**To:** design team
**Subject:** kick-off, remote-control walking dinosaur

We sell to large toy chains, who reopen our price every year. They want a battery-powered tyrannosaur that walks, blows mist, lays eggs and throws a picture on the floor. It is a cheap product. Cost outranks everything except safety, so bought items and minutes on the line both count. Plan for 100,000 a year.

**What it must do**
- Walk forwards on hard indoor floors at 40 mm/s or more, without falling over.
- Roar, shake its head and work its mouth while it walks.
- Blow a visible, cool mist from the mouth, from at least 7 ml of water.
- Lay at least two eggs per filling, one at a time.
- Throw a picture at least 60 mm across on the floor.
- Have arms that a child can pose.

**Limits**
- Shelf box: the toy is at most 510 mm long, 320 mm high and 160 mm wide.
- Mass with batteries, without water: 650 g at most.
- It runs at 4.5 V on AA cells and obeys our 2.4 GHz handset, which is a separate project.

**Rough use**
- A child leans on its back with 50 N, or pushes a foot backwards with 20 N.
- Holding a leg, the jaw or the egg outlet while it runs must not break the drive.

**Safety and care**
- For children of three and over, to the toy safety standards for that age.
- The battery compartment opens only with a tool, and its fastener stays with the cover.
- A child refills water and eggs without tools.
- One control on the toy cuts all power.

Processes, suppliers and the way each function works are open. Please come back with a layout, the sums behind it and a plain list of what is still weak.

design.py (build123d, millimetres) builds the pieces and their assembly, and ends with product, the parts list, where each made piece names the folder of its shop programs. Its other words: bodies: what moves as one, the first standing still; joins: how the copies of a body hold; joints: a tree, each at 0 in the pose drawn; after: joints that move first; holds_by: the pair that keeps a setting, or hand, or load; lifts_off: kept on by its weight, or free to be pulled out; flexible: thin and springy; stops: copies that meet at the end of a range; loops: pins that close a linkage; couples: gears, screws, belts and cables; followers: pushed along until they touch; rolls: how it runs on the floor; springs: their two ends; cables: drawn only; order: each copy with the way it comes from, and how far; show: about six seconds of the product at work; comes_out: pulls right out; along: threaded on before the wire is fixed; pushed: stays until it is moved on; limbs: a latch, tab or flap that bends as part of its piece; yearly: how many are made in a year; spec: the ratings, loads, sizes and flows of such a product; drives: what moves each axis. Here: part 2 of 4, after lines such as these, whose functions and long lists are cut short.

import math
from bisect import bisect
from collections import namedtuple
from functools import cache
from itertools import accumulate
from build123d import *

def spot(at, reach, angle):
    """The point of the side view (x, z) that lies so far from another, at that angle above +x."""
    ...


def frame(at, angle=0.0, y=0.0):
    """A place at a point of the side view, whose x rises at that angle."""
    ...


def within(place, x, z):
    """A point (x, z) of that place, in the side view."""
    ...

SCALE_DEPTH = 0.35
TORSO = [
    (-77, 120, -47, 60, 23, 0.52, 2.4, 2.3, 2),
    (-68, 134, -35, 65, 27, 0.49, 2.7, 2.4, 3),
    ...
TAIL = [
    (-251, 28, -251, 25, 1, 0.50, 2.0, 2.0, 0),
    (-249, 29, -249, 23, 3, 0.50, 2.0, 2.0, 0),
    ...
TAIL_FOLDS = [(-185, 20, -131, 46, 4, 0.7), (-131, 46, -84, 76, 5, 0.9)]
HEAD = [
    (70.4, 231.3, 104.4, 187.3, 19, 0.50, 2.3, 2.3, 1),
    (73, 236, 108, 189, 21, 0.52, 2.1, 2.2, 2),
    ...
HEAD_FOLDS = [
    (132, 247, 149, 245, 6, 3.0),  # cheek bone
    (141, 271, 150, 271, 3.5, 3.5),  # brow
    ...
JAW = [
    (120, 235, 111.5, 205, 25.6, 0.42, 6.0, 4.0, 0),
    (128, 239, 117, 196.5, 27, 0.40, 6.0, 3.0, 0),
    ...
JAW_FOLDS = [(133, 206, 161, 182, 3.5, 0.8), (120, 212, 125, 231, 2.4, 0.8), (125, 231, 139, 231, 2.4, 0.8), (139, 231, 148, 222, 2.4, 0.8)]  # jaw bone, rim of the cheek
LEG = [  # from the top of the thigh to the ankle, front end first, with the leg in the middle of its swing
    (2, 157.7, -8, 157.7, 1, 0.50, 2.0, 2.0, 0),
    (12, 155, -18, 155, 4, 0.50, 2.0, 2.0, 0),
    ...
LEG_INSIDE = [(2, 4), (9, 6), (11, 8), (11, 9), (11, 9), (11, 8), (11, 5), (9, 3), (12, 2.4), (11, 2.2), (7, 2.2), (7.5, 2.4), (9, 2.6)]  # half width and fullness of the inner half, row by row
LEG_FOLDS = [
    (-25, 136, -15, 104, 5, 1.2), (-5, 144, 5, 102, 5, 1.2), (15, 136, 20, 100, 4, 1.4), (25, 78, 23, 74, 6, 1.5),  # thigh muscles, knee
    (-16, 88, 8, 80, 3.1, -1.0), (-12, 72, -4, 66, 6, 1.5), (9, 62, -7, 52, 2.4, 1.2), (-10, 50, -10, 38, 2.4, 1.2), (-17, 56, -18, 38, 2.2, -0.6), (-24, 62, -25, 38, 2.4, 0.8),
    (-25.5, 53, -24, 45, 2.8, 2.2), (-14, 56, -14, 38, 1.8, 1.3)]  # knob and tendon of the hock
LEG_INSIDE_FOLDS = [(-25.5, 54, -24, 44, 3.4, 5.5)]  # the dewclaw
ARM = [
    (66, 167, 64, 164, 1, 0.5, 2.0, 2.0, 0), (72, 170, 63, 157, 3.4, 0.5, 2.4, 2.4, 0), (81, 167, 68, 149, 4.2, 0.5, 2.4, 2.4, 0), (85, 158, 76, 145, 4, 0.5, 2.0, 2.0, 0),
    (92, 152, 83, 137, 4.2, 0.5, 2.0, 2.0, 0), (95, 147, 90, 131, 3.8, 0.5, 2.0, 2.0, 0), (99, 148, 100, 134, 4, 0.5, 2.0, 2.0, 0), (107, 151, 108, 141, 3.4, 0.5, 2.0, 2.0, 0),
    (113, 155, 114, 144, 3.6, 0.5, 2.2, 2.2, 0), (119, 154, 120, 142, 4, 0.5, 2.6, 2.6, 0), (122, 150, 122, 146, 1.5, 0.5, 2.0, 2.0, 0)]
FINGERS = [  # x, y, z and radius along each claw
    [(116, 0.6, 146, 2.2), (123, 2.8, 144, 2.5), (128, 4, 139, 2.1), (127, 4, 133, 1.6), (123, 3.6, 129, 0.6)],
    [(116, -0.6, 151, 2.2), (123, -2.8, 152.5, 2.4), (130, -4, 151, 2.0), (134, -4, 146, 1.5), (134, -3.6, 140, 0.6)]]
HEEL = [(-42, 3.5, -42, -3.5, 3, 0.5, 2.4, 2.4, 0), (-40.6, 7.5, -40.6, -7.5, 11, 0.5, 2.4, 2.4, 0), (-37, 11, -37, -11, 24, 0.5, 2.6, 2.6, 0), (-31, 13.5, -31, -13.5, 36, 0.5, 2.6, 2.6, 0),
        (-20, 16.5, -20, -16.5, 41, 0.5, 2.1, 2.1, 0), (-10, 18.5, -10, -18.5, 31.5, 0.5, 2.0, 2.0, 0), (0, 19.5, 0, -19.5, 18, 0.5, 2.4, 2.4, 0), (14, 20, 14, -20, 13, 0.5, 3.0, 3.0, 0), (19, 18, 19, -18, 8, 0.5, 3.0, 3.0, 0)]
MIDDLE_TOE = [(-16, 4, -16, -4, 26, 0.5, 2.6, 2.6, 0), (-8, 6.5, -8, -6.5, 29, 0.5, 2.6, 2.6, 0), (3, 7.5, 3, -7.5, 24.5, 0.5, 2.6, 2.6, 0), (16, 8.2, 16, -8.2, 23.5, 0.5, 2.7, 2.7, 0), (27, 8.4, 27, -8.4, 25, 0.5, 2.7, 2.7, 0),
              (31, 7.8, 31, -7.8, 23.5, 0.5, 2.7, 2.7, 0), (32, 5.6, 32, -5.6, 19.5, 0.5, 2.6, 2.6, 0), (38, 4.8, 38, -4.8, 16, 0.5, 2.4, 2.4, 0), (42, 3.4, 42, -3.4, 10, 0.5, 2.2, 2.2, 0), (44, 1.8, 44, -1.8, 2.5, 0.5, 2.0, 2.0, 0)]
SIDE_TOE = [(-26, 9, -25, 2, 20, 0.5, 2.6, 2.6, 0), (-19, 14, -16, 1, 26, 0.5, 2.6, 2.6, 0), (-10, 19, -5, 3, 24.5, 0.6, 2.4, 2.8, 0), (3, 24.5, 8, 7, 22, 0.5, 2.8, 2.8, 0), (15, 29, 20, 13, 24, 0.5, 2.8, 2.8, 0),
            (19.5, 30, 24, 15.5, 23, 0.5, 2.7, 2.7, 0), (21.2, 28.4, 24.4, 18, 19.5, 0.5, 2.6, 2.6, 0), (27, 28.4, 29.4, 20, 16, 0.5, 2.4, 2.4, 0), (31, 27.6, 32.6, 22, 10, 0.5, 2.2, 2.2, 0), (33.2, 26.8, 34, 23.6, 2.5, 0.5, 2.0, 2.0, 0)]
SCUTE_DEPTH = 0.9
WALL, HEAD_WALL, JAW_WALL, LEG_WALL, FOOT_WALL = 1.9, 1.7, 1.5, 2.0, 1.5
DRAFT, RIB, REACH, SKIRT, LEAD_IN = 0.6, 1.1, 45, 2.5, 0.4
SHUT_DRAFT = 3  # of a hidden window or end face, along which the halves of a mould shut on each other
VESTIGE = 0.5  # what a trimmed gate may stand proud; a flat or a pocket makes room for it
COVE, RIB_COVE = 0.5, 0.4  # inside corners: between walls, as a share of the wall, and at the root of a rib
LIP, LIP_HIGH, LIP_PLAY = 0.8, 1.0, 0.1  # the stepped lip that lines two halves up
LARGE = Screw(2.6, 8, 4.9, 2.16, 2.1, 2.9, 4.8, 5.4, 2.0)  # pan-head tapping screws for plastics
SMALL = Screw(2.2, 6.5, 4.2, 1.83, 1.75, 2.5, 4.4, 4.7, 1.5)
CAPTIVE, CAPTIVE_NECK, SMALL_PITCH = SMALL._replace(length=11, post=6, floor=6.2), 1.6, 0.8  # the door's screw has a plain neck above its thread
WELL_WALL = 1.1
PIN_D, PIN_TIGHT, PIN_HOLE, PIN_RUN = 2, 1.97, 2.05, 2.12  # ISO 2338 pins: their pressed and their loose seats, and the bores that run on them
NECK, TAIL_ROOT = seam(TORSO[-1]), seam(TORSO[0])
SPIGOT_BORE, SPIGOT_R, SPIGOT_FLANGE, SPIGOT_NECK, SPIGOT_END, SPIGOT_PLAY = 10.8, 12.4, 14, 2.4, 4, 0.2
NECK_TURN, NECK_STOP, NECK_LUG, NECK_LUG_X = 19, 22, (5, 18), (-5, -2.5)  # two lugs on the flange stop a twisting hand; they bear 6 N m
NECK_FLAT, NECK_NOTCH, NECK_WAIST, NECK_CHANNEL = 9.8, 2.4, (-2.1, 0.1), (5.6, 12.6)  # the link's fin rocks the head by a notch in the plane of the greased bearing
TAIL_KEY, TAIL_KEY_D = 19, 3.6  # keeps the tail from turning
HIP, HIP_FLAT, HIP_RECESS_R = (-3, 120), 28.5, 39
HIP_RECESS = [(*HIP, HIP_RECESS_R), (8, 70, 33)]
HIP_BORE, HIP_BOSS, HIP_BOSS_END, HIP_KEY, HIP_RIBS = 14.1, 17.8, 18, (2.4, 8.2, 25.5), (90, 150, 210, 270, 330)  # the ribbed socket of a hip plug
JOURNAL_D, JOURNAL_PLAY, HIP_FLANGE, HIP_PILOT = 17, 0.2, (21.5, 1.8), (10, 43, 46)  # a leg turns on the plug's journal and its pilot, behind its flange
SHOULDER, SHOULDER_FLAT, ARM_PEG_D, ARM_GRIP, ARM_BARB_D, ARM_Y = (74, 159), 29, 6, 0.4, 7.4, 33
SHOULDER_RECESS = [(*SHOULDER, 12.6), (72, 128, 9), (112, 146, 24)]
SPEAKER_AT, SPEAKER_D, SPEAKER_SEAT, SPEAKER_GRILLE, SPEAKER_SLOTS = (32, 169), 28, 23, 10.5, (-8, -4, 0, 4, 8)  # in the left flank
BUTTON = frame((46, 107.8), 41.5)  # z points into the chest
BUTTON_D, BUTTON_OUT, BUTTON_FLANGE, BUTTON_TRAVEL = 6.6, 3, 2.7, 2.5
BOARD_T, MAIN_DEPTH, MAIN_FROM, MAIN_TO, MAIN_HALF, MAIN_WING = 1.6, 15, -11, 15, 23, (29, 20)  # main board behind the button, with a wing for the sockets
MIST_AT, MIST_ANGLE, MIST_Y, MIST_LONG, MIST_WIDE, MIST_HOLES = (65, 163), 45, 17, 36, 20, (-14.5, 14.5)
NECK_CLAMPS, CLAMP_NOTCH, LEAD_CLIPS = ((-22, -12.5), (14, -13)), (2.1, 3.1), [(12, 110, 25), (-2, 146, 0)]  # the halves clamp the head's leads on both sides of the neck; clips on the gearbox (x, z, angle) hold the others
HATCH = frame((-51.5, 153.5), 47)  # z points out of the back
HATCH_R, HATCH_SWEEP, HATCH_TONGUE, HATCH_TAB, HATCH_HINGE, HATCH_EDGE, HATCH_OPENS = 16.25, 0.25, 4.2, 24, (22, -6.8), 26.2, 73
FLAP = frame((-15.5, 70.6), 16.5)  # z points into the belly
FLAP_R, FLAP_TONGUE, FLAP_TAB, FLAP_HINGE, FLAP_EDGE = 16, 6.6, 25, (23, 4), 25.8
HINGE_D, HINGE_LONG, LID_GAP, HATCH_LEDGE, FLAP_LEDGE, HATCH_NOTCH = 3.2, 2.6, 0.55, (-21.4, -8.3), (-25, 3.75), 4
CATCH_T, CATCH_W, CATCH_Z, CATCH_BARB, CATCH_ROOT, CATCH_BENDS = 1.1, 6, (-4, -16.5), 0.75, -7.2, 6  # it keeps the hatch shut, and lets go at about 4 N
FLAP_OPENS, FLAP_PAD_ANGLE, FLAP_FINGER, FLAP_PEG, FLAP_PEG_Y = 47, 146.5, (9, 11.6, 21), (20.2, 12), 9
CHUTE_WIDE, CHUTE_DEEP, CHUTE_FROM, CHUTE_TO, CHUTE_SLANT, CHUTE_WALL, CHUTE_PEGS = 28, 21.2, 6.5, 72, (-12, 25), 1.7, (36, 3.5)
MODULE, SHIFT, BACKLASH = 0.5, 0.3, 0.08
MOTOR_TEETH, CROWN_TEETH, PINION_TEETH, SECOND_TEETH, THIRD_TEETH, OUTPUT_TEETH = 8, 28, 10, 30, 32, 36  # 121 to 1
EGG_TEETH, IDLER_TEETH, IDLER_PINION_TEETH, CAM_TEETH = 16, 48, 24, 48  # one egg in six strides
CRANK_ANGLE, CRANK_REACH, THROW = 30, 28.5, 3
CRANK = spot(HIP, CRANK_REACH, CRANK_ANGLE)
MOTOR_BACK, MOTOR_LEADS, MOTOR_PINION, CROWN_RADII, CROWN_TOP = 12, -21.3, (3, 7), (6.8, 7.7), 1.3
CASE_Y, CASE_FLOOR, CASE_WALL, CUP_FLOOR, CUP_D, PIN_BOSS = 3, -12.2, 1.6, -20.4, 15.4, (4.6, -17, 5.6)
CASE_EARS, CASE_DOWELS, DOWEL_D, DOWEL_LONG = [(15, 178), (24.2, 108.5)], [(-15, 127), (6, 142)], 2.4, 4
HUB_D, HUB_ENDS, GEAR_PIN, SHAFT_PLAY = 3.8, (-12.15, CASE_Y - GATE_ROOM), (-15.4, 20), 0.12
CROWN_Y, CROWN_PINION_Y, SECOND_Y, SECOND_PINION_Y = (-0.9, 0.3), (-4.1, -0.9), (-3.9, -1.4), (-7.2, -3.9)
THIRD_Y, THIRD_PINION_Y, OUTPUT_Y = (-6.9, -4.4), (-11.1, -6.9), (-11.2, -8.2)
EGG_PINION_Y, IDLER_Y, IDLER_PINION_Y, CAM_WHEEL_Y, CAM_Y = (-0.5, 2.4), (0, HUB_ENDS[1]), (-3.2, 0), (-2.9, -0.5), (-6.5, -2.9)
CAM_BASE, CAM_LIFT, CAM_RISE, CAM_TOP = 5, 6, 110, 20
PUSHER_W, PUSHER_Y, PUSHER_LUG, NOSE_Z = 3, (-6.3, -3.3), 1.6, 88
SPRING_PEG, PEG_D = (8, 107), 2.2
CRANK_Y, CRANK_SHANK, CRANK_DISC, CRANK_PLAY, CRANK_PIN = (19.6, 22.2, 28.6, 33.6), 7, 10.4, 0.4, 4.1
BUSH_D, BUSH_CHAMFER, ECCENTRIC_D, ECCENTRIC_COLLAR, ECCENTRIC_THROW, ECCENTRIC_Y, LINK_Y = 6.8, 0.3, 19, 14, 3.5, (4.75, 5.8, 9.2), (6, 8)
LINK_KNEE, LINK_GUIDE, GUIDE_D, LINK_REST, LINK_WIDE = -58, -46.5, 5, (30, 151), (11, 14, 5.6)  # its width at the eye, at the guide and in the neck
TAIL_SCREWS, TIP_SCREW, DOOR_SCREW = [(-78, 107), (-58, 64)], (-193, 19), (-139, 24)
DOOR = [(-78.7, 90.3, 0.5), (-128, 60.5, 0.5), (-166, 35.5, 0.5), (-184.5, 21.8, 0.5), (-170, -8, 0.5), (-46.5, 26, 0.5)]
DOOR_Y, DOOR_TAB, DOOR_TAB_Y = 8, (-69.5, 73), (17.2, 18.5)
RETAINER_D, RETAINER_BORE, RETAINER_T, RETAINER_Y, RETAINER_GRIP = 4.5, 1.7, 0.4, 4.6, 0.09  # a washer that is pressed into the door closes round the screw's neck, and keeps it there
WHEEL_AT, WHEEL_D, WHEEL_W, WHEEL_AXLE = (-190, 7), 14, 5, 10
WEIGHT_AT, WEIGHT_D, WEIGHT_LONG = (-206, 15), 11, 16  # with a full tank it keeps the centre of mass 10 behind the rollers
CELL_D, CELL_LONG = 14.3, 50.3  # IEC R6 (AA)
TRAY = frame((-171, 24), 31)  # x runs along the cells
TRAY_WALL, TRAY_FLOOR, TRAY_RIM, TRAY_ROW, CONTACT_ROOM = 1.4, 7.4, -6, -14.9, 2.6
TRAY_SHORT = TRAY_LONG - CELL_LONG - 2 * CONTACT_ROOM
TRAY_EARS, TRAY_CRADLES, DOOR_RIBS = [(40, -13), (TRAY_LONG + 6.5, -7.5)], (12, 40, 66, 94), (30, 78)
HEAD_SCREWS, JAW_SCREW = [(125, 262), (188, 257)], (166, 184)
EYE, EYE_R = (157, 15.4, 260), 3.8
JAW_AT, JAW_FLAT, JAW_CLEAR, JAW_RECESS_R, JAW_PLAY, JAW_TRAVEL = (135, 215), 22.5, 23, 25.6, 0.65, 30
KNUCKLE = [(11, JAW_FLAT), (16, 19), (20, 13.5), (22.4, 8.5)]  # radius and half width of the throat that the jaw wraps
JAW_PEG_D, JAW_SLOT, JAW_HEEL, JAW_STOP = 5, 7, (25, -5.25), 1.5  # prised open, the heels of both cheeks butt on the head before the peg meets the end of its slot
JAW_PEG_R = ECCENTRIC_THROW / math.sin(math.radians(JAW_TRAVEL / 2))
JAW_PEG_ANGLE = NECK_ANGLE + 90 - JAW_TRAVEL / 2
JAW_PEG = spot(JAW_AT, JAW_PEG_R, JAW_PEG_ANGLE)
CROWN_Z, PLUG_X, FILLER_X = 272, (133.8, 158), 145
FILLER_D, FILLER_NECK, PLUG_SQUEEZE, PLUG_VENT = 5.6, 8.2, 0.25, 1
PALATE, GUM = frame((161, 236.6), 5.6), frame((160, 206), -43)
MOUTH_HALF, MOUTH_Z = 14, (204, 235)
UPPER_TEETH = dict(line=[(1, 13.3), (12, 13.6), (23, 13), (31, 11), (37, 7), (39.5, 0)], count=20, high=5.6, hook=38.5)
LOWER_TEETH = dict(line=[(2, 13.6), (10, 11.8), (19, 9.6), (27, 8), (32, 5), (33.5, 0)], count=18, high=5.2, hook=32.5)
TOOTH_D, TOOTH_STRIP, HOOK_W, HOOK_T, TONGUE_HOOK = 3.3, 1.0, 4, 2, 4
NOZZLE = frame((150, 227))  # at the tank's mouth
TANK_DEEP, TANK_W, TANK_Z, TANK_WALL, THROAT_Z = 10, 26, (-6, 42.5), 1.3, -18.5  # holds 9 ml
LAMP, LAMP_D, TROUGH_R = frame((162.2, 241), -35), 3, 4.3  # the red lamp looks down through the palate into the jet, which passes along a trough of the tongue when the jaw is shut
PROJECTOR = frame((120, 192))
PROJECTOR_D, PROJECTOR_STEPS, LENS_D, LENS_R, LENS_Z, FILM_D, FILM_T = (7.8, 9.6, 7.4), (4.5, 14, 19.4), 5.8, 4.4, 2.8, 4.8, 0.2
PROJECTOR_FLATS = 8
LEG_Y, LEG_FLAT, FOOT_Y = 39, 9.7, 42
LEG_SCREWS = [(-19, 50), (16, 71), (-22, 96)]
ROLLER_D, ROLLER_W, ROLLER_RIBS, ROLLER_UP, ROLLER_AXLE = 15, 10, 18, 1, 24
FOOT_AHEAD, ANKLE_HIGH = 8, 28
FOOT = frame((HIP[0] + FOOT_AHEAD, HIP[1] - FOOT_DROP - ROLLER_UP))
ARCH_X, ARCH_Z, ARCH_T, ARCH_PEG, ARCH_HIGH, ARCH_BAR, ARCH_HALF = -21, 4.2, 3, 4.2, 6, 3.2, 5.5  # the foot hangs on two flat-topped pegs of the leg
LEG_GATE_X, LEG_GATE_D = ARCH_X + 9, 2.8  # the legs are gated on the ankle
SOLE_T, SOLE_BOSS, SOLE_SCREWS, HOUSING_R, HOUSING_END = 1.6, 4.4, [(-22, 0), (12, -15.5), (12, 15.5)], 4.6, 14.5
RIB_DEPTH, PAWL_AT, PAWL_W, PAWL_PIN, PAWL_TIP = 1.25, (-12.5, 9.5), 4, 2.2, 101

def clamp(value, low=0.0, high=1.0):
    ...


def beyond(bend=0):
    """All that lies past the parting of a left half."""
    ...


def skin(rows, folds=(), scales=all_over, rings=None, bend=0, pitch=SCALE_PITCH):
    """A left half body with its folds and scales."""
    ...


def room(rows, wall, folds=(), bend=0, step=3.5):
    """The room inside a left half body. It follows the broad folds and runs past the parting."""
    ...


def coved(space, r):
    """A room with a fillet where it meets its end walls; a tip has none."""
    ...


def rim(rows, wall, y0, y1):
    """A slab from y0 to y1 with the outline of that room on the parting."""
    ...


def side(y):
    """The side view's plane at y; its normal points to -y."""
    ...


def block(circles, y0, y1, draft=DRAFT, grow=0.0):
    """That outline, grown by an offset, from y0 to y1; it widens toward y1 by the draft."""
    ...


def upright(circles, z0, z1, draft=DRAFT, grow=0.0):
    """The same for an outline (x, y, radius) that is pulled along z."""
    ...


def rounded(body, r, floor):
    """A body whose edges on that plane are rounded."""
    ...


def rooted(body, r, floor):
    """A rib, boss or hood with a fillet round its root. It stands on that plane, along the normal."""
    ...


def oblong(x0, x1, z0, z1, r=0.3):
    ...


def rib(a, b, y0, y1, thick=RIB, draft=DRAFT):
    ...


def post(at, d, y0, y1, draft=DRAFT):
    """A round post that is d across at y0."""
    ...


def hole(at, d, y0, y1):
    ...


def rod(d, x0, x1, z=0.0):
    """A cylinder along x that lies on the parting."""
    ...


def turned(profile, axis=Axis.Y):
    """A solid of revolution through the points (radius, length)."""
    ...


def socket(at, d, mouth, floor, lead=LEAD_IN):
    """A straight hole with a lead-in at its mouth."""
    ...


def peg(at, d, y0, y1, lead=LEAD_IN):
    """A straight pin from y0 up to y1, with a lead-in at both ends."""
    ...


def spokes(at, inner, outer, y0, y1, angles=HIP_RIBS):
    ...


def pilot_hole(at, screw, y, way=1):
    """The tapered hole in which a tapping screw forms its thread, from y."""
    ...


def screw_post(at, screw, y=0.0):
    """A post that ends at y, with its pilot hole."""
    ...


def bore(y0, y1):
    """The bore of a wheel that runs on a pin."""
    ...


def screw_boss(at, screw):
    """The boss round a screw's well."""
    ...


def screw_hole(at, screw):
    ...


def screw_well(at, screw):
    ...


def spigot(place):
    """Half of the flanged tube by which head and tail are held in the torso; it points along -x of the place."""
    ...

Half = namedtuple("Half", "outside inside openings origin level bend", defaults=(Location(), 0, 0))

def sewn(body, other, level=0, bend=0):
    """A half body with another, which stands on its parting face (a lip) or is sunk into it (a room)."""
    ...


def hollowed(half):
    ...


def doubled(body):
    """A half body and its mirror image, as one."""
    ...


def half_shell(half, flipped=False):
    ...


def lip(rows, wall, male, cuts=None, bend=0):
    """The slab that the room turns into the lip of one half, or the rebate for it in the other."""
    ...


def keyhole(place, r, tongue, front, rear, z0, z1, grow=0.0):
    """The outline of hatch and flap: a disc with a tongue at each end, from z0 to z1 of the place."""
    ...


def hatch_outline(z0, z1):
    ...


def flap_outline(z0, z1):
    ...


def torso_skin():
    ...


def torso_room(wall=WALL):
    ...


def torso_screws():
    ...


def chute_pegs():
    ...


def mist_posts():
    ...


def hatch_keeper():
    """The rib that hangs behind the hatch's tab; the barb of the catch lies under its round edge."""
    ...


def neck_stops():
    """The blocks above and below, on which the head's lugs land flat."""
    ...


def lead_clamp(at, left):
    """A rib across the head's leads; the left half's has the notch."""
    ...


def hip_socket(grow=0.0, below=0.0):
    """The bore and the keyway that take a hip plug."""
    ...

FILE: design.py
def torso_half(left):
    flat = HIP_FLAT - WALL
    with BuildPart() as outside:
        add(torso_skin())
        add([rounded(block(HIP_RECESS, HIP_FLAT, 50, 2), COVE * WALL, side(HIP_FLAT)), block(SHOULDER_RECESS, SHOULDER_FLAT, 50, 2)], mode=Mode.SUBTRACT)
        add([*hip_socket(), post(HIP, HIP_BORE, HIP_FLAT - 0.6, HIP_FLAT + 0.2, 45)], mode=Mode.SUBTRACT)
        if left:
            add(sewn(outside.part, lip(TORSO, WALL, True)), mode=Mode.REPLACE)
        else:
            add([screw_well(*s) for s in torso_screws()], mode=Mode.SUBTRACT)

    # hatch and flap turn in two bearings each, and close against a ledge
    lids = [(HATCH, HATCH_R + HATCH_SWEEP, HATCH_TONGUE, HATCH_EDGE, HATCH_TAB + HATCH_NOTCH, -12, 6), (FLAP, FLAP_R, FLAP_TONGUE, FLAP_EDGE, FLAP_TAB, -5, 9)]
    hinges = [(within(HATCH, *HATCH_HINGE), HATCH_TONGUE), (within(FLAP, *FLAP_HINGE), FLAP_TONGUE)]
    ledges = [place * rib((x - half, z), (x + half, z), 0, 20, 1.4) for place, (x, z), half in ((HATCH, HATCH_LEDGE, 1), (FLAP, FLAP_LEDGE, 2))]
    slot = oblong(MAIN_FROM - 0.15, MAIN_TO + 0.15, MAIN_DEPTH - 0.1, MAIN_DEPTH + BOARD_T + 0.1, 0.2)
    with BuildPart() as inside:
        add(coved(torso_room(), COVE * WALL))
        add(block(HIP_RECESS, flat, 50, 2, WALL), mode=Mode.SUBTRACT)
        fillet(inside.edges().filter_by(lambda edge: edge.bounding_box().min.Y > flat + 0.1).sort_by(SortBy.LENGTH)[-1], COVE * WALL)  # the valley round the hip
        add(block(SHOULDER_RECESS, SHOULDER_FLAT - WALL, 50, 2, WALL), mode=Mode.SUBTRACT)
        add(hatch_keeper(), mode=Mode.SUBTRACT)
        if not left:
            add(lip(TORSO, WALL, False))
        add([rooted(wall, RIB_COVE, side(flat)) for wall in spokes(HIP, HIP_BOSS / 2 - 0.3, 20, HIP_BOSS_END + 2, flat)], mode=Mode.SUBTRACT)
        add([rooted(post(HIP, HIP_BOSS, HIP_BOSS_END, flat), COVE * WALL, side(flat)), hip_socket(1.5, 1.5)[1], post(CRANK, CRANK_DISC + 4.4, flat - 1.6, flat + 1)], mode=Mode.SUBTRACT)
        add([*ledges, *neck_stops(), lead_clamp(NECK_CLAMPS[0], left), *(post(at, HINGE_D + 2.4, tongue + LID_GAP + 0.05, 24) for at, tongue in hinges)], mode=Mode.SUBTRACT)
        add([post(at, 5, CHUTE_WIDE / 2 + CHUTE_WALL + 0.1, flat + 1).cut(socket(at, 2.7, CHUTE_WIDE / 2 + CHUTE_WALL + 0.1, flat - 0.3)) for at in chute_pegs()], mode=Mode.SUBTRACT)
        add(BUTTON * block(slot, MAIN_HALF - 2, REACH, grow=RIB + 0.2).cut(block(slot, 0, MAIN_HALF + 0.15, 0), block(slot, MAIN_HALF - 1.2, MAIN_HALF - 2.2, 30)), mode=Mode.SUBTRACT)  # holds the main board's edge
        if left:
            guide, seat = within(NECK, LINK_GUIDE, 0), post(SPEAKER_AT, SPEAKER_D + 2.6, SPEAKER_SEAT - 1.6, REACH)
            add([screw_post(*s) for s in torso_screws()] + [screw_post(at, SMALL, CASE_Y + CASE_WALL) for at in CASE_EARS] + [screw_post(at, SMALL, MIST_Y) for at in mist_posts()], mode=Mode.SUBTRACT)
            shoulder = NECK * rib((LINK_GUIDE, -GUIDE_D), (LINK_GUIDE, GUIDE_D), LINK_Y[1] + 0.2, REACH)  # the neck link slides on it
            add(post(guide, GUIDE_D, LINK_Y[0] - 0.2, REACH).fuse(shoulder).cut(pilot_hole(guide, LARGE, LINK_Y[0] - 0.2)), mode=Mode.SUBTRACT)
            add(post(LINK_REST, 3.4, LINK_Y[1] + 0.25, REACH), mode=Mode.SUBTRACT)  # it keeps the link on its eccentric
            add([post(SPRING_PEG, 3.6, FLAP_PEG_Y + 2, REACH), peg(SPRING_PEG, PEG_D, CASE_Y + CASE_WALL + 0.2, FLAP_PEG_Y + 3)], mode=Mode.SUBTRACT)  # the flap's spring hangs here; the gearbox keeps its hook on
            add(seat.cut(hole(SPEAKER_AT, SPEAKER_D + 0.2, 20, SPEAKER_SEAT), post(SPEAKER_AT, SPEAKER_D - 2.4, 20, REACH, -DRAFT)), mode=Mode.SUBTRACT)
        else:
            add([screw_boss(*s) for s in torso_screws()], mode=Mode.SUBTRACT)

    openings = [keyhole(*lid, LID_GAP).cut(*ledges, hatch_keeper()) for lid in lids] + [socket(at, HINGE_D + 0.25, tongue + LID_GAP + 0.05, tongue + HINGE_LONG + 0.2) for at, tongue in hinges]
    openings += [NECK * rod(2 * (SPIGOT_R + SPIGOT_PLAY), -3, 2), TAIL_ROOT * rod(2 * (SPIGOT_R + SPIGOT_PLAY), -2, 3), TAIL_ROOT * rod(TAIL_KEY_D + 0.2, -2, 3, TAIL_KEY), BUTTON * Rot(0, -90, 0) * rod(BUTTON_D + 0.5, -3, 4)]
    openings += [hole(HIP, HIP_BORE, HIP_BOSS_END - 1, HIP_BOSS_END + 0.7), hole(SHOULDER, ARM_PEG_D, 20, SHOULDER_FLAT + 0.5), socket(CRANK, CRANK_DISC + CRANK_PLAY, flat - 1.6, HIP_FLAT + 0.5, 0.8)]  # the cranks run in grease
    if left:
        openings += [frame(SPEAKER_AT) * rib(*((x, way * math.sqrt(SPEAKER_GRILLE ** 2 - x ** 2)) for way in (-1, 1)), 40, SPEAKER_SEAT, 1.7) for x in SPEAKER_SLOTS]
    else:
        openings += [screw_hole(*s) for s in torso_screws()]
    return Half(outside.part, inside.part, openings, NECK, -LIP_HIGH * left)


def make_torso_left():
    return half_shell(torso_half(True))


def make_torso_right():
    return half_shell(torso_half(False), flipped=True)


def back_patch(place, outline):
    """A piece of the torso's wall on both sides of the seam, in the coordinates of the place."""
    return doubled(place.inverse() * torso_skin().intersect(outline).solid().cut(torso_room()))


def make_egg_hatch():
    (x, z), r = HATCH_HINGE, HATCH_EDGE - HATCH_HINGE[0] - 0.5
    with BuildPart() as hatch:
        add(back_patch(HATCH, hatch_outline(-12, 6)))
        with BuildSketch(Plane.XZ):  # the knuckle
            with BuildLine():
                Polyline((x - 3, z + r - 0.4), (x - 3, z - 1.8), (x + r - 0.05, z - 1.8), (x + r, z))
                ThreePointArc((x + r, z), spot(HATCH_HINGE, r, 45), (x, z + r))
                Line((x, z + r), (x - 3, z + r - 0.4))
            make_face()
        extrude(amount=HATCH_TONGUE - 0.1, both=True)
        add(peg(HATCH_HINGE, HINGE_D, -HATCH_TONGUE - HINGE_LONG, HATCH_TONGUE + HINGE_LONG))
        add(upright(oblong(x - 1.7, x + 2, -2.4, 2.4, 0.6), z + 1.5, z - 2), mode=Mode.SUBTRACT)
        with BuildSketch(Plane.XZ):  # the rib that backs the narrow tongue
            Polygon((2, -4), (x - 6, z - 3.7), (x, z - 3.7), (x + 2.4, z - 1), (x + 2.4, z + 1.6), (x - 3, -4), align=None)
        add(extrude(amount=2, both=True, mode=Mode.PRIVATE).intersect(upright(oblong(0, x + r, -1, 1), z - 4, -3)))
        with Locations((HATCH_LEDGE[0], 0, HATCH_LEDGE[1] + 0.7)):  # the foot that rests on the ledge
            Box(2, 5, 3, align=(Align.CENTER, Align.CENTER, Align.MIN))
        (top, low), front, back = CATCH_Z, -HATCH_TAB, -HATCH_TAB - CATCH_T
        with BuildSketch(Plane.XZ):  # the catch hangs from the end of the tab
            Polygon((front + 0.15, top), (back + 0.15, top), (back, low), (back - CATCH_BARB, low - CATCH_BARB), (back + 0.3, low - 2.6), (front - 0.03, low - 2.6), align=None)
        add(extrude(amount=CATCH_W, both=True, mode=Mode.PRIVATE).intersect(upright(oblong(back - 2, front + 2, -CATCH_W / 2, CATCH_W / 2), top + 1, low - 3)))
    return hatch.part


def make_egg_flap():
    """The belly flap is the egg gate: while it lets the lowest egg out, its finger holds back the next."""
    x, z = FLAP_HINGE
    pad_end = spot(FLAP_HINGE, 9.6, FLAP_PAD_ANGLE)
    with BuildPart() as flap:
        add(back_patch(FLAP, flap_outline(-5, 9)))
        with BuildSketch(Plane.XZ):  # the knuckle
            with BuildLine():
                Polyline((x, z + 1.8), (x - 2.6, z + 1.8), (x - 2.6, z - 2.2), (x, z - 2.2))
                ThreePointArc((x, z - 2.2), (x + 2, z - 0.2), (x, z + 1.8))
            make_face()
        extrude(amount=FLAP_TONGUE, both=True)
        behind = frame((FLAP_PEG[0] + PEG_D / 2, FLAP_PEG[1]), SHUT_DRAFT) * block(oblong(-2, 0, -FLAP_PEG[1], 0), 0, FLAP_PEG_Y + 1, 0)
        add(peg(FLAP_HINGE, HINGE_D, -FLAP_TONGUE - HINGE_LONG, FLAP_TONGUE + HINGE_LONG).cut(behind))  # the pin below the spring's peg has a flat on its idle side
        with BuildSketch(Plane.XZ):  # the pad under the pusher
            Polygon((x - 1, 1.6), spot(FLAP_HINGE, 1.2, FLAP_PAD_ANGLE), pad_end, (pad_end[0] - 0.1, 1.6), align=None)
        add(extrude(amount=8, mode=Mode.PRIVATE).intersect(upright(oblong(pad_end[0] - 1, x + 1, PUSHER_Y[0] + 0.1, PUSHER_Y[1]), pad_end[1] + 1, 1)))
        add(upright(oblong(*FLAP_FINGER[:2], -1.1, 1.1, 0.7), FLAP_FINGER[2], 1.2))  # the finger
        spring_post = upright(oblong(FLAP_PEG[0] - 1.3, FLAP_PEG[0] + 1.3, FLAP_TONGUE - 1.7, FLAP_TONGUE + 1), FLAP_PEG[1] + 1.6, 2)
        add(spring_post.split(side(FLAP_TONGUE)))
        add([hole(FLAP_PEG, PEG_D, FLAP_TONGUE - 1, FLAP_PEG_Y + 2), hole(FLAP_PEG, PEG_D + 1.2, FLAP_PEG_Y + 2, FLAP_PEG_Y + 3)])  # the closing spring hangs on it
        with Locations((-FLAP_TAB + 4, 0, -0.2)):  # the grip on its tab
            Box(6, 5, 2.2)
    return flap.part


def tail_screws():
    return [(at, LARGE) for at in TAIL_SCREWS] + [(TIP_SCREW, SMALL)]


def tray_posts():
    return [within(TRAY, *at) for at in TRAY_EARS]


@cache
def tail_skin(left):
    return skin(TAIL, TAIL_FOLDS, bend=1 if left else -1)


@cache
def tail_room(left, wall=WALL):
    return room(TAIL, wall, TAIL_FOLDS, 1 if left else -1)


def tail_half(left):
    bend = 1 if left else -1
    with BuildPart() as outside:
        add(tail_skin(left))
        add([spigot(TAIL_ROOT * Rot(0, 180, 0)), (TAIL_ROOT * rod(TAIL_KEY_D, -1.2, 2.4, TAIL_KEY)).cut(beyond())])
        if left:
            add(sewn(outside.part, lip(TAIL, WALL, True, bend=bend), bend=bend), mode=Mode.REPLACE)
        else:
            add([screw_well(*s) for s in tail_screws()], mode=Mode.SUBTRACT)

    with BuildPart() as inside:
        add(coved(tail_room(left), COVE * WALL))
        if left:
            add([screw_post(*s) for s in tail_screws()] + [screw_post(DOOR_SCREW, CAPTIVE), *(screw_post(at, SMALL) for at in tray_posts())], mode=Mode.SUBTRACT)
        else:
            add(lip(TAIL, WALL, False, bend=bend))
            add([screw_boss(*s) for s in tail_screws()], mode=Mode.SUBTRACT)
        add(post(WHEEL_AT, 4.6, WHEEL_W / 2 + 0.3 + VESTIGE, 16), mode=Mode.SUBTRACT)  # the wheel's rim guides it sideways, and its hub stays clear
        add(post(WEIGHT_AT, WEIGHT_D + 2.6, WEIGHT_LONG / 2 - 3, 16).cut(post(WEIGHT_AT, WEIGHT_D + 0.15, WEIGHT_LONG / 2 + 0.2, 0, 1), post(WEIGHT_AT, WEIGHT_D - 2.4, 17, 0, 1)), mode=Mode.SUBTRACT)

    openings = [TAIL_ROOT * rod(2 * SPIGOT_BORE, -3, SPIGOT_END + 1), hole(WHEEL_AT, WHEEL_D + 1.2, -2, WHEEL_W / 2 + 0.25), hole(WHEEL_AT, PIN_HOLE, 0, WHEEL_AXLE / 2 + 0.2)]
    if not left:
        openings += [*(screw_hole(*s) for s in tail_screws()), block(DOOR, DOOR_Y, 30, grow=0.2)]
    return Half(outside.part, inside.part, openings, TAIL_ROOT, -LIP_HIGH * left, bend)


def make_tail_left():
    return half_shell(tail_half(True))


def make_tail_right():
    return half_shell(tail_half(False), flipped=True)


def door_outline(y):
    return block(DOOR, y, 26, -DRAFT)


@cache
def door_tab():
    """The tab at the door's front end, which hooks under the tail's wall."""
    at = frame(DOOR_TAB, TAIL_ROOT.orientation.Y * -1)
    return at * block(oblong(-5, 3, -5.2, 5.2, 0.8), *DOOR_TAB_Y, 0).fuse(block(oblong(-5, 0.25, -5.2, 5.2, 0.3), DOOR_TAB_Y[1], 20.9, 0))


def make_battery_door():
    with BuildPart() as door:
        with Locations(TAIL_ROOT.inverse()):
            ribs = [TRAY * rib((x, 3), (x, -3 + TRAY_ROW * (x > TRAY_SHORT)), CELL_D / 2 + 0.05, 30) for x in DOOR_RIBS]  # they keep the cells in
            inside = tail_room(False).cut(screw_boss(DOOR_SCREW, SMALL), *ribs)
            add(hollowed(Half(tail_skin(False), inside, [], bend=-1)))
            add(door_outline(DOOR_Y + 0.05), mode=Mode.INTERSECT)
            add([feature.split(side(DOOR_Y + 0.05)) for feature in (screw_boss(DOOR_SCREW, SMALL), *ribs)])
            add(door_tab())
            add([screw_well(DOOR_SCREW, CAPTIVE), screw_hole(DOOR_SCREW, CAPTIVE), hole(DOOR_SCREW, RETAINER_D - RETAINER_GRIP, 0, RETAINER_Y), post(DOOR_SCREW, RETAINER_D + 0.1, RETAINER_Y - 1, -1)], mode=Mode.SUBTRACT)
        mirror(about=Plane.XZ, mode=Mode.REPLACE)
    return door.part


def head_cuts(grow=0.0):
    """The flat crown and the palate."""
    return [block(oblong(PLUG_X[0] - 0.2, PLUG_X[1] + 1.5, CROWN_Z, 295, 0.5), -3, 35, grow=grow), PALATE * block(oblong(-1.5, 60, -20, 0, 1), -3, 35, grow=grow)]


def knuckle(grow, half_width):
    """The round throat, about the jaw's pivot."""
    profile = [(0, -3), (0, half_width), (KNUCKLE[0][0] + 0.7 * grow - 1.4 * (half_width - JAW_FLAT - 0.8 * grow), half_width), *((r + grow * 0.7, y + grow * 0.8) for r, y in KNUCKLE[1:]), (KNUCKLE[-1][0] + grow + 1.2, -3)]
    return frame(JAW_AT) * turned(profile)


def jaw_recess(grow=0.0):
    """The flat under the jaw's cheek, and the hollow below it."""
    stop, heel = frame(JAW_AT, JAW_HEEL[0] - JAW_STOP), JAW_HEEL[1]
    below = [(*within(stop, 0, heel - 1), 1), (*within(stop, 2.4 - JAW_RECESS_R, heel - 2), 2), (126, 186, 2), (165, 186, 2), (*spot(JAW_AT, 30, -14), 2)]
    return [block([(*JAW_AT, JAW_RECESS_R), (137, 170, 28), (175, 205, 24)], JAW_FLAT - grow, 40, 2, grow), block(below, KNUCKLE[-1][1] + 0.3 - grow, 30, 2, grow).cut(knuckle(-grow, JAW_FLAT - grow + 1))]


def jaw_pivot(left):
    """The jaw turns on its screw post on the left, and on that screw's boss on the right: their size on the seam."""
    return SMALL.post if left else SMALL.well + 2 * WELL_WALL


def hook_hole(place, x, z0, z1):
    """Where a hook passes through the wall, on the seam."""
    return place * block(oblong(x - HOOK_T / 2 - 0.1, x + HOOK_T / 2 + 0.1, z0, z1, 0.1), -2, HOOK_W / 2 + 0.1, 0)


@cache
def head_skin():
    with BuildPart() as head:
        add(skin(HEAD, HEAD_FOLDS))
        add([*head_cuts(), *jaw_recess()], mode=Mode.SUBTRACT)
        add([Solid.make_sphere(EYE_R, Plane(EYE, z_dir=(0, 1, 0)), angle1=0), spigot(NECK)])
        add([NECK * block(oblong(*NECK_LUG_X, *sorted((way * (SPIGOT_R - 1), way * NECK_LUG[1]))), 0, NECK_LUG[0], -DRAFT) for way in (-1, 1)])
    return head.part


@cache
def head_room():
    return room(HEAD, HEAD_WALL, HEAD_FOLDS).cut(*head_cuts(HEAD_WALL), *jaw_recess(HEAD_WALL))


def neck_notch():
    """It flares outward, so that the fin bears on its edges however far the head has rolled."""
    half, flare = NECK_NOTCH / 2, (SPIGOT_R - NECK_FLAT) * math.tan(math.radians(NECK_STOP))
    with BuildPart() as notch:
        with BuildSketch(Plane.YZ.offset(NECK_WAIST[0] - 0.2)):
            edge = [(NECK_FLAT - 0.2, half), (NECK_FLAT + 0.3, half), (SPIGOT_R + 0.3, half + flare)]
            Polygon(*((y, -z) for y, z in edge), *edge[::-1], align=None)
        extrude(amount=NECK_WAIST[1] - NECK_WAIST[0] + 0.4)
    return NECK * notch.part


def neck_bore(left):
    """On the left it has a flat, and a channel for the link's fin on each side of the notch."""
    x0, x1, (wide, top) = -SPIGOT_END - 1.5, 4, NECK_CHANNEL
    tube = rod(2 * SPIGOT_BORE, x0, x1)
    channels = [block(oblong(*span, -wide / 2, wide / 2, 0.1), top, NECK_FLAT - 1) for span in ((x0, NECK_WAIST[0]), (NECK_WAIST[1], x1))]
    return NECK * (tube.split(side(NECK_FLAT)).fuse(*channels) if left else tube)


def mouth_window():
    """The window in the throat, through which the nozzle looks."""
    return block(oblong(NOZZLE.position.X - 3, PALATE.position.X + 1, *MOUTH_Z, 1), -2, MOUTH_HALF, -SHUT_DRAFT, 0.25)

def head_half(left):
    with BuildPart() as outside:
        add(head_skin())
        if left:
            add(neck_notch(), mode=Mode.SUBTRACT)
            add(sewn(outside.part, lip(HEAD, HEAD_WALL, True, head_cuts)), mode=Mode.REPLACE)
        else:
            add([screw_well(at, SMALL) for at in HEAD_SCREWS], mode=Mode.SUBTRACT)

    x, z = NOZZLE.position.X, NOZZLE.position.Z
    low, high = PROJECTOR_STEPS[0] - 0.75, PROJECTOR_STEPS[1] + 0.75
    tank = block(oblong(x - TANK_DEEP - 0.1, x + 1.5, z, z + 50, 0.1), 0, TANK_W / 2 + 0.05, 0)
    ribs = [rib((x - TANK_DEEP - 3, z + up), (x + 4, z + up), TANK_W / 2 - 3, 30).cut(tank) for up in (17, 31)]  # they hold the tank and the projector
    ribs += [rib((x - TANK_DEEP + 2, z + TANK_Z[0] - 0.7), (x - 4, z + TANK_Z[0] - 0.7), TANK_W / 2 - 3, 30), *(PROJECTOR * rib((-6, up), (6, up), 0, 30) for up in (low, high))]
    ribs += [PROJECTOR * rib((-3, (low + high) / 2), (3, (low + high) / 2), PROJECTOR_FLATS / 2 + 0.05, 30), LAMP * rib((1.6, -2.9), (1.6, 2.9), 0, 30), lead_clamp(NECK_CLAMPS[1], left)]
    with BuildPart() as inside:
        add(head_room())
        if left:
            add([screw_post(at, SMALL) for at in HEAD_SCREWS], mode=Mode.SUBTRACT)
        else:
            add(lip(HEAD, HEAD_WALL, False, head_cuts))
            add([screw_boss(at, SMALL) for at in HEAD_SCREWS], mode=Mode.SUBTRACT)
        add(ribs, mode=Mode.SUBTRACT)

    openings = [neck_bore(left), LAMP * rod(LAMP_D + 0.15, 0.6, 12), mouth_window(), frame((FILLER_X, CROWN_Z), 90) * rod(FILLER_NECK + 0.3, -3, 1)]
    openings.append(hook_hole(PALATE, UPPER_TEETH["hook"], -1, HEAD_WALL + 0.6))
    openings += [PROJECTOR * Rot(0, -90, 0) * rod(*seat) for seat in ((PROJECTOR_D[0] + 0.2, -3, low + 2), (PROJECTOR_D[2] + 0.3, high - 2, high + 2))]
    openings.append(hole(JAW_AT, jaw_pivot(left) + JAW_PLAY, 18, JAW_FLAT + 0.5))
    if left:
        openings.append(rib(*(spot(JAW_AT, JAW_PEG_R, JAW_PEG_ANGLE + turn) for turn in (-2 * JAW_STOP, JAW_TRAVEL)), 18, JAW_FLAT + 0.5, JAW_SLOT, 0))
        openings.append(block(oblong(x, LAMP.position.X + 9, MOUTH_Z[1] - 1, LAMP.position.Z + 1), -2, 0, 0))  # the lip stops short of the lamp
    else:
        openings += [screw_hole(at, SMALL) for at in HEAD_SCREWS]
    return Half(outside.part, inside.part, openings, NECK, -LIP_HIGH * left)


def make_head_left():
    return half_shell(head_half(True))


def make_head_right():
    return half_shell(head_half(False), flipped=True)


def gum_cut(grow=0.0):
    """The flat on the jaw that carries the teeth and the tongue."""
    return GUM * block([(-3.2, 1, 1), (60, 1, 1), (60, 20, 1), (-22, 20, 1)], -3, 35, grow=grow)


@cache
def jaw_skin():
    return skin(JAW, JAW_FOLDS).cut(gum_cut())


def gullet():
    """The front of the opening between the cheeks."""
    return [(*spot(JAW_AT, JAW_CLEAR - 8.2, -15), 9), (152, 240, 12)]


def gullet_flare():
    return block(gullet(), JAW_FLAT + 0.4, -2, SHUT_DRAFT, 0.05)


def jaw_half(left):
    screws = (JAW_AT, JAW_SCREW)
    with BuildPart() as outside:
        add(jaw_skin())
        if not left:
            add([screw_well(at, SMALL) for at in screws], mode=Mode.SUBTRACT)

    posts, roots = [post(JAW_AT, jaw_pivot(left), 0, REACH)], [post(JAW_AT, jaw_pivot(left) + 0.2, 0, REACH)]
    if left:
        posts.append(post(JAW_PEG, JAW_PEG_D - 0.1, 0.5, 32))
        roots += [post(JAW_PEG, JAW_PEG_D + 0.1, 0.2, 32), screw_post(JAW_SCREW, SMALL)]
    else:
        roots.append(screw_boss(JAW_SCREW, SMALL))
    ribs = spokes(JAW_AT, 2.9, 9, JAW_FLAT + 0.45, 32, (-60, 30, 210) if left else (-60, 30, 120, 210))  # they stiffen the cheek round its posts
    if left:
        ribs += [rib(JAW_AT, JAW_PEG, JAW_FLAT + 0.45, 32), *spokes(JAW_PEG, 2, 6, JAW_FLAT + 0.45, 32, (JAW_PEG_ANGLE - 90, JAW_PEG_ANGLE + 90))]
    holes = [pilot_hole(JAW_AT, SMALL, 0)] if left else [screw_hole(at, SMALL) for at in screws]
    inside = room(JAW, JAW_WALL, JAW_FOLDS).cut(gum_cut(JAW_WALL), *roots, *ribs)

    # the jaw is open behind, where it wraps the head, and arches round the projector
    back, heel = frame(JAW_AT, JAW_HEEL[0]), JAW_HEEL[1]
    cheeks = [(*within(back, -3.4, heel - 2), -2), (*spot(JAW_AT, JAW_CLEAR - 3.6, -42), 3), *gullet(), (110, 240, 10), (*within(back, -32, heel + 2), 2)]
    arch = [(*spot(JAW_AT, 8, 225), 1), (105, 200, 1), (105, 180, 1), (*spot(JAW_AT, 36, 256), 1)]
    with BuildPart() as throat:
        for space in (knuckle(0.45, JAW_FLAT + 0.2), block(cheeks, JAW_FLAT + 0.4, -2), gullet_flare(), block(arch, KNUCKLE[-1][1] + 0.7, -2.5)):
            add(space)
        add(posts, mode=Mode.SUBTRACT)
        add(holes[0])
    hooks = [hook_hole(GUM, x, -JAW_WALL - 0.6, 1) for x in (LOWER_TEETH["hook"], TONGUE_HOOK)]
    return Half(outside.part, inside, [throat.part, *hooks, *holes[1:]])


def make_jaw_left():
    return half_shell(jaw_half(True))


def make_jaw_right():
    return half_shell(jaw_half(False), flipped=True)


# A leg is drawn in the middle of its swing, with y from the joint of its halves.
LEG_ROWS = [*LEG[:-1], (*within(FOOT, -6.5, ANKLE_HIGH + 0.05), *within(FOOT, -34.5, ANKLE_HIGH + 0.05), *LEG[-1][4:])]
LEG_INSIDE_ROWS = [(*row[:4], width, 0.5, full, full, 0) for row, (width, full) in zip(LEG_ROWS, LEG_INSIDE)]


def ankle_peg(grow=0.0):
    return FOOT * block(oblong(ARCH_X - ARCH_PEG / 2, ARCH_X + ARCH_PEG / 2, ANKLE_HIGH + 0.4, ANKLE_HIGH + ARCH_HIGH - 0.1, 0.6), 0.2 - grow / 2, 20, grow=grow)


def ankle_window(middle):
    """Where the arches of the foot enter the leg, and hang on its peg."""
    return (FOOT * block(oblong(ARCH_X - ARCH_HALF - 0.3, ARCH_X + ARCH_HALF + 0.3, ANKLE_HIGH - 1, ANKLE_HIGH + ARCH_HIGH + 0.8), middle + ARCH_Z + ARCH_T / 2 + 0.2, -2, SHUT_DRAFT)).cut(ankle_peg())


def outer_leg_half():
    outside = sewn(skin(LEG_ROWS, LEG_FOLDS, lambda x, y, z: SCALE_DEPTH * 0.6), lip(LEG_ROWS, LEG_WALL, True))
    with BuildPart() as inside:
        add(room(LEG_ROWS, LEG_WALL, LEG_FOLDS))
        add([screw_post(at, LARGE) for at in LEG_SCREWS] + [ankle_peg(0.15)], mode=Mode.SUBTRACT)
        d, mouth, floor = HIP_PILOT[0], HIP_PILOT[1] - LEG_Y, HIP_PILOT[2] - LEG_Y + 0.05  # the bearing on the hip plug's pilot; its step pushes the plug home
        add([post(HIP, d + 3.4, mouth, 20), *spokes(HIP, d / 2 + 1.4, 14, floor, 20)], mode=Mode.SUBTRACT)
        add([socket(HIP, d + JOURNAL_PLAY, mouth, floor), post(HIP, d - 2, floor - 1, LEG[4][4] - LEG_WALL - 0.5, -DRAFT)])
    return Half(outside, inside.part, [ankle_window(FOOT_Y - LEG_Y)], level=-LIP_HIGH)


def thigh_flat(y):
    """The inside of the thigh is flat down to the knee."""
    return block([(-60, 89, 1), (60, 73, 1), (60, 170, 1), (-60, 170, 1)], y, 20, 0)


def crank_slot(y0, y1, width, draft=DRAFT):
    return rib(spot(HIP, CRANK_REACH - THROW - 0.1, CRANK_ANGLE), spot(HIP, CRANK_REACH + THROW + 0.1, CRANK_ANGLE), y0, y1, width, draft)


def inner_leg_half():
    with BuildPart() as outside:
        add(skin(LEG_INSIDE_ROWS, LEG_INSIDE_FOLDS, lambda x, y, z: SCALE_DEPTH * 0.6 * clamp(1 + (80 - z) / 10, clamp((7 - y) / 4))))
        add(thigh_flat(LEG_FLAT), mode=Mode.SUBTRACT)
        add(hole(HIP, JOURNAL_D + 6, LEG_FLAT - 0.5, LEG_Y - HIP_FLAT - 0.2))
        add([crank_slot(LEG_Y - CRANK_Y[3] - 0.5, 12, CRANK_PIN + 0.15), crank_slot(LEG_FLAT - 0.8, LEG_FLAT + 0.2, CRANK_PIN, 45), *(screw_well(at, LARGE) for at in LEG_SCREWS)], mode=Mode.SUBTRACT)
    with BuildPart() as inside:
        add(room(LEG_INSIDE_ROWS, LEG_WALL, LEG_INSIDE_FOLDS))
        add(thigh_flat(LEG_FLAT - LEG_WALL), mode=Mode.SUBTRACT)
        add(lip(LEG_ROWS, LEG_WALL, False))
        add([screw_boss(at, LARGE) for at in LEG_SCREWS] + [ankle_peg(0.15), crank_slot(LEG_Y - CRANK_Y[3] - 1.7, 12, CRANK_PIN + 2.6)], mode=Mode.SUBTRACT)
        cup, top = HIP_FLANGE[0] + 0.4 + 2 * VESTIGE, LEG_FLAT - LEG_WALL - 3  # the ribbed cup round the hip plug's flange
        add([post(HIP, cup + 2.6, top, 12).cut(post(HIP, cup, 13, 0)), *spokes(HIP, cup / 2 + 0.9, 22, top + 0.3, 12)], mode=Mode.SUBTRACT)
    return Half(outside.part, inside.part, [ankle_window(LEG_Y - FOOT_Y), hole(HIP, JOURNAL_D + JOURNAL_PLAY, 5, 20), *(screw_hole(at, LARGE) for at in LEG_SCREWS)])


@cache
def outer_leg():
    return half_shell(outer_leg_half())


@cache
def inner_leg():
    return half_shell(inner_leg_half())


def mirrored(part):
    with BuildPart() as other:
        add(part)
        mirror(about=Plane.XZ, mode=Mode.REPLACE)
    return other.part


def make_left_leg_outer():
    return outer_leg()


def make_left_leg_inner():
    return mirrored(inner_leg())


def make_right_leg_outer():
    return mirrored(outer_leg())


def make_right_leg_inner():
    return inner_leg()


def toes():
    """The rows of the three toes."""
    return [MIDDLE_TOE, SIDE_TOE, [(r[2], -r[3], r[0], -r[1], r[4], 1 - r[5], *r[6:]) for r in SIDE_TOE]]


def scutes(x, y, z):
    """Plates lie across the top of each toe, as far as its claw."""
    claw = 30 - 0.5 * abs(z)
    return (SCALE_DEPTH / 4 + SCUTE_DEPTH * clamp((y - 14) / 5) * clamp((x + 6) / 6)) * clamp(claw - x)


def ankle_cut(y):
    return block(oblong(-60, 20, -30, 30), y, 50, 0)


def foot_half():
    with BuildPart() as foot:
        add(skin(HEEL, scales=None, rings=lambda x, y, z: SCALE_DEPTH / 4 * clamp(-x / 5)))
        for rows in toes():
            add(skin(rows, scales=None, rings=scutes))
        add(ankle_cut(ANKLE_HIGH), mode=Mode.SUBTRACT)
        add(rib((LEG_GATE_X, LEG_Y - FOOT_Y), (LEG_GATE_X, FOOT_Y - LEG_Y), ANKLE_HIGH - VESTIGE, ANKLE_HIGH + 0.1, LEG_GATE_D + 0.6, 45), mode=Mode.SUBTRACT)  # under the gates of either leg
        for z in (-ARCH_Z, ARCH_Z):
            add(block(oblong(ARCH_X - ARCH_HALF, ARCH_X + ARCH_HALF, z - ARCH_T / 2, z + ARCH_T / 2, 1), ANKLE_HIGH + ARCH_HIGH + ARCH_BAR, ANKLE_HIGH - 0.5))

    with BuildPart() as space:
        ceiling = ANKLE_HIGH - FOOT_WALL
        add(rounded(room(HEEL, FOOT_WALL, step=2.5).cut(ankle_cut(ceiling)), COVE * FOOT_WALL, side(ceiling)))
        for rows in toes():
            add(room(rows, FOOT_WALL, step=2.5))
        add(ankle_cut(ceiling), mode=Mode.SUBTRACT)
        for at in SOLE_SCREWS:
            add(screw_post(at, SMALL, SOLE_BOSS), mode=Mode.SUBTRACT)
            fillet(space.edges(Select.NEW).sort_by(SortBy.LENGTH)[-1], RIB_COVE)
        for way in (-1, 1):  # the ribs that bear on the roller's axle, and the one that keeps the pawl in its forks
            add(rib((0, way * (ROLLER_W / 2 + 1.4)), (0, way * (ROLLER_AXLE / 2 - 0.6)), ROLLER_UP + PIN_D / 2 + 0.03, 35, 1.5), mode=Mode.SUBTRACT)
            fillet(space.edges(Select.NEW), RIB_COVE)
        add(rooted(rib((PAWL_AT[0], -2), (PAWL_AT[0], 2), PAWL_AT[1] + 2.3, ceiling), RIB_COVE, side(ceiling)), mode=Mode.SUBTRACT)
        reach = ARCH_HALF - 0.8  # ribs lead the arches' pull into the walls
        for x, z0, z1 in ((reach, -16, 16), (-reach, 3.4, 16), (-reach, -16, -3.4)):
            add(rib((ARCH_X + x, z0), (ARCH_X + x, z1), ANKLE_HIGH - 7.5, 35), mode=Mode.SUBTRACT)
            fillet(space.edges(Select.NEW), RIB_COVE)
    reach = ARCH_PEG / 2 + 0.15
    eyes = [block(oblong(ARCH_X - reach, ARCH_X + reach, z - ARCH_T / 2 - 0.2, z + ARCH_T / 2 + 0.2, 0.1), ANKLE_HIGH + ARCH_HIGH, ANKLE_HIGH - FOOT_WALL - 0.5, SHUT_DRAFT) for z in (-ARCH_Z, ARCH_Z)]
    return Half(foot.part, space.part, eyes)


def make_foot():
    return half_shell(foot_half())


def make_sole():
    inside = FOOT_WALL + 0.55
    with BuildPart() as sole:
        for rows in (HEEL, *toes()):
            add(rim(rows, inside, 0, SOLE_T))
        with BuildSketch(Plane.YZ):  # the two housings of the axle
            with Locations((0.6, 0)):
                SlotOverall(2 * HOUSING_END, 2 * HOUSING_R, rotation=90)
            split(bisect_by=Plane.YZ.offset(0.6), keep=Keep.BOTTOM)
        revolve(axis=Axis((0, 0.6, 0), (0, 0, 1)), revolution_arc=360)
        add(block(oblong(-8, 8, -20, 20), SOLE_T, 10, 0), mode=Mode.SUBTRACT)
        add(block(oblong(-ROLLER_D / 2 - 0.8, ROLLER_D / 2 + 0.8, -ROLLER_W / 2 - 0.3, ROLLER_W / 2 + 0.3), -6, 3, 0), mode=Mode.SUBTRACT)
        add(block(oblong(-PIN_HOLE / 2, PIN_HOLE / 2, -ROLLER_AXLE / 2 - 0.2, ROLLER_AXLE / 2 + 0.2, 0.1), ROLLER_UP - PIN_D / 2 - 0.03, 3, 0), mode=Mode.SUBTRACT)
        for at in SOLE_SCREWS:
            add(post(at, SMALL.well + 2 * WELL_WALL, SOLE_BOSS, 1))
            add([post(at, SMALL.well, SOLE_BOSS - SMALL.floor, -1), hole(at, SMALL.clear, 0, SOLE_BOSS + 1)], mode=Mode.SUBTRACT)
        for way in (-1, 1):  # the forks that carry the pawl
            z = way * (PAWL_W / 2 + 1.1)
            add(block(oblong(PAWL_AT[0] - 2.6, PAWL_AT[0] + 2.6, z - 0.8, z + 0.8), PAWL_AT[1] + 1.6, 1))
        add(block(oblong(PAWL_AT[0] - PAWL_PIN / 2 - 0.1, PAWL_AT[0] + PAWL_PIN / 2 + 0.1, -6, 6, 0.1), PAWL_AT[1] - PAWL_PIN / 2 - 0.1, 15, 0), mode=Mode.SUBTRACT)
    return sole.part


@cache
def arm():
    """The left arm, with y from its middle."""
    flat = SHOULDER_FLAT - ARM_Y
    with BuildPart() as limb:
        add(doubled(skin(ARM, scales=lambda x, y, z: SCALE_DEPTH / 2)))
        add(block([(*SHOULDER, 16), (84, 144, 9)], flat + 0.15, -10, 0), mode=Mode.SUBTRACT)
        for finger in FINGERS:
            path = Edge.make_spline([p[:3] for p in finger])
            add(Solid.make_loft([Wire.make_circle(p[3], Plane(p[:3], z_dir=path.tangent_at(path.param_at_point(p[:3])))) for p in finger]))
        with BuildSketch(Plane.XY.offset(SHOULDER[1])):  # the barbed peg, which is tight in the torso's wall
            x, back = SHOULDER[0], flat - WALL - 0.05
            Polygon((x, 0), (x, back - 2.6), (x + ARM_PEG_D / 2 - 0.5, back - 2.6), (x + ARM_BARB_D / 2, back - 0.5), (x + ARM_BARB_D / 2, back), (x + (ARM_PEG_D + ARM_GRIP) / 2, back), (x + (ARM_PEG_D + ARM_GRIP) / 2, 0), align=None)
        revolve(axis=Axis((SHOULDER[0], 0, SHOULDER[1]), (0, 1, 0)))
        add(post(SHOULDER, 2.2, 0.5, -12, 1), mode=Mode.SUBTRACT)
    return limb.part


def make_left_arm():
    return arm()


def make_right_arm():
    return mirrored(arm())


# ---------------------------------------------------------------- gears and shafts, drawn about y with a tooth along +x
def half_tooth(teeth, shift, radius):
    """Half the angle, in degrees, that a 20 degree involute tooth takes at a radius."""
    pitch, pressure = MODULE * teeth / 2, math.radians(20)
    there = math.acos(min(pitch * math.cos(pressure) / radius, 1))
    thick = MODULE * (math.pi / 2 + 2 * shift * math.tan(pressure)) - BACKLASH / 2
    return math.degrees(thick / 2 / pitch + math.tan(pressure) - pressure - math.tan(there) + there)


def tip_radius(teeth, shift):
    return MODULE * (teeth / 2 + shift + min(0.4 + teeth / 20, 1))


def spur(teeth, shift, y0, y1):
    """A spur gear from y0 to y1. Pinions are shifted out, wheels in."""
    root, tip, step = MODULE * (teeth / 2 + shift - 1.25), tip_radius(teeth, shift), 360 / teeth
    start = max(MODULE * teeth / 2 * math.cos(math.radians(20)), root)
    radii, edges = (start, (start + tip) / 2, tip), []
    for k in range(teeth):
        at = lambda r, angle: Vector(*spot((0, 0), r, k * step + angle))
        rising, falling = ([at(r, way * half_tooth(teeth, shift, r)) for r in radii] for way in (-1, 1))
        foot = half_tooth(teeth, shift, start)
        edges += [Edge.make_three_point_arc(*rising), Edge.make_three_point_arc(rising[2], at(tip, 0), falling[2]), Edge.make_three_point_arc(*falling)]
        edges.append(Edge.make_three_point_arc(at(root, foot), at(root, step / 2), at(root, step - foot)))
        if start > root:
            edges += [Edge.make_line(rising[0], at(root, -foot)), Edge.make_line(falling[0], at(root, foot))]
    return Solid.extrude(side(y0) * Face(Wire(edges)), (0, y1 - y0, 0))


def hexagon(flats, y0, y1, angle=0.0):
    return Solid.extrude(Face(Wire.make_polygon([(x, y0, z) for x, z in (spot((0, 0), flats / math.sqrt(3), angle + 60 * k) for k in range(6))])), (0, y1 - y0, 0))


def cluster(middle, *bodies):
    """Gears on a hub that runs on a steel pin, from the floor of the gearbox nearly to its lid. The hub tapers both ways from the wheel's face."""
    with BuildPart() as wheel:
        add(bodies)
        add(turned([(0, HUB_ENDS[0]), (HUB_D / 2, HUB_ENDS[0]), (HUB_D / 2 + 0.13, middle), (HUB_D / 2, HUB_ENDS[1]), (0, HUB_ENDS[1])]))
        add(bore(HUB_ENDS[0] - 1, HUB_ENDS[1] + 1), mode=Mode.SUBTRACT)
    return wheel.part


def crown_tooth():
    """At each radius it is the rack that rolls on the motor's pinion there."""
    sections = []
    for radius in CROWN_RADII:
        rolling = radius * MOTOR_TEETH / CROWN_TEETH
        slope = math.tan(math.acos(MODULE * MOTOR_TEETH / 2 * math.cos(math.radians(20)) / rolling))
        half = math.radians(180 / MOTOR_TEETH - half_tooth(MOTOR_TEETH, SHIFT, rolling)) * rolling - BACKLASH / 2
        low, top = ((y, half - (y - CASE_Y + rolling) * slope) for y in (CROWN_Y[1], CROWN_TOP))
        sections.append(Wire.make_polygon([(radius, low[0], -low[1]), (radius, low[0], low[1]), (radius, top[0], top[1]), (radius, top[0], -top[1])]))
    return Solid.make_loft(sections, ruled=True)


def make_crown_gear():
    tooth = crown_tooth()
    teeth = [frame((0, 0), 360 * k / CROWN_TEETH) * tooth for k in range(CROWN_TEETH)]
    return cluster(CROWN_Y[0], hole((0, 0), 2 * CROWN_RADII[1] + 0.15, *CROWN_Y), *teeth, spur(PINION_TEETH, SHIFT, *CROWN_PINION_Y))


def make_second_gear():
    return cluster(SECOND_Y[0], spur(SECOND_TEETH, -SHIFT, *SECOND_Y), spur(PINION_TEETH, SHIFT, *SECOND_PINION_Y))


def make_third_gear():
    return cluster(THIRD_Y[0], spur(THIRD_TEETH, -SHIFT, *THIRD_Y), spur(PINION_TEETH, SHIFT, *THIRD_PINION_Y))


def make_idler_gear():
    pinion = spur(IDLER_PINION_TEETH, SHIFT, *IDLER_PINION_Y).cut(hole((0, 0), 8.4, IDLER_PINION_Y[0] - 1, IDLER_PINION_Y[1] - 0.3))
    return cluster(IDLER_Y[0], spur(IDLER_TEETH, -SHIFT, *IDLER_Y), pinion)


def cam_outline(less=0.0):
    """The lobe points up, away from the pusher; it rises and falls along a cosine."""
    lift = lambda angle: CAM_LIFT * (1 + math.cos(math.pi * clamp((abs(angle) - CAM_TOP / 2) / CAM_RISE))) / 2
    points = [spot((0, 0), CAM_BASE + lift(angle) - less, 90 + angle) for angle in range(-180, 180, 10)]
    return Face(Wire(Edge.make_spline([(x, CAM_Y[0], z) for x, z in points], periodic=True)))


def make_egg_cam():
    high = CAM_Y[1] - CAM_Y[0]
    lobe = Solid.extrude(cam_outline(), (0, high, 0)).cut(Solid.extrude(cam_outline(1.8), (0, high - 0.7, 0)))
    return cluster(CAM_WHEEL_Y[0], spur(CAM_TEETH, -SHIFT, *CAM_WHEEL_Y), lobe)


def clutch_ridges(ridges, sunk=0.0):
    """V ridges that spread from the axis and point to +y, or the grooves for them."""
    y, inner, outer, wide, high, count = ridges
    root, crest = wide / 2 * (high + sunk) / high, wide / 2 * (0.2 - sunk) / high
    section = [(y - sunk, -root), (y - sunk, root), (y + high - 0.2 + sunk, crest), (y + high - 0.2 + sunk, -crest)]
    ridge = Solid.extrude(Face(Wire.make_polygon([(inner - sunk, *p) for p in section])), (outer - inner + 2 * sunk, 0, 0))
    return [frame((0, 0), 360 * k / count) * ridge for k in range(count)]
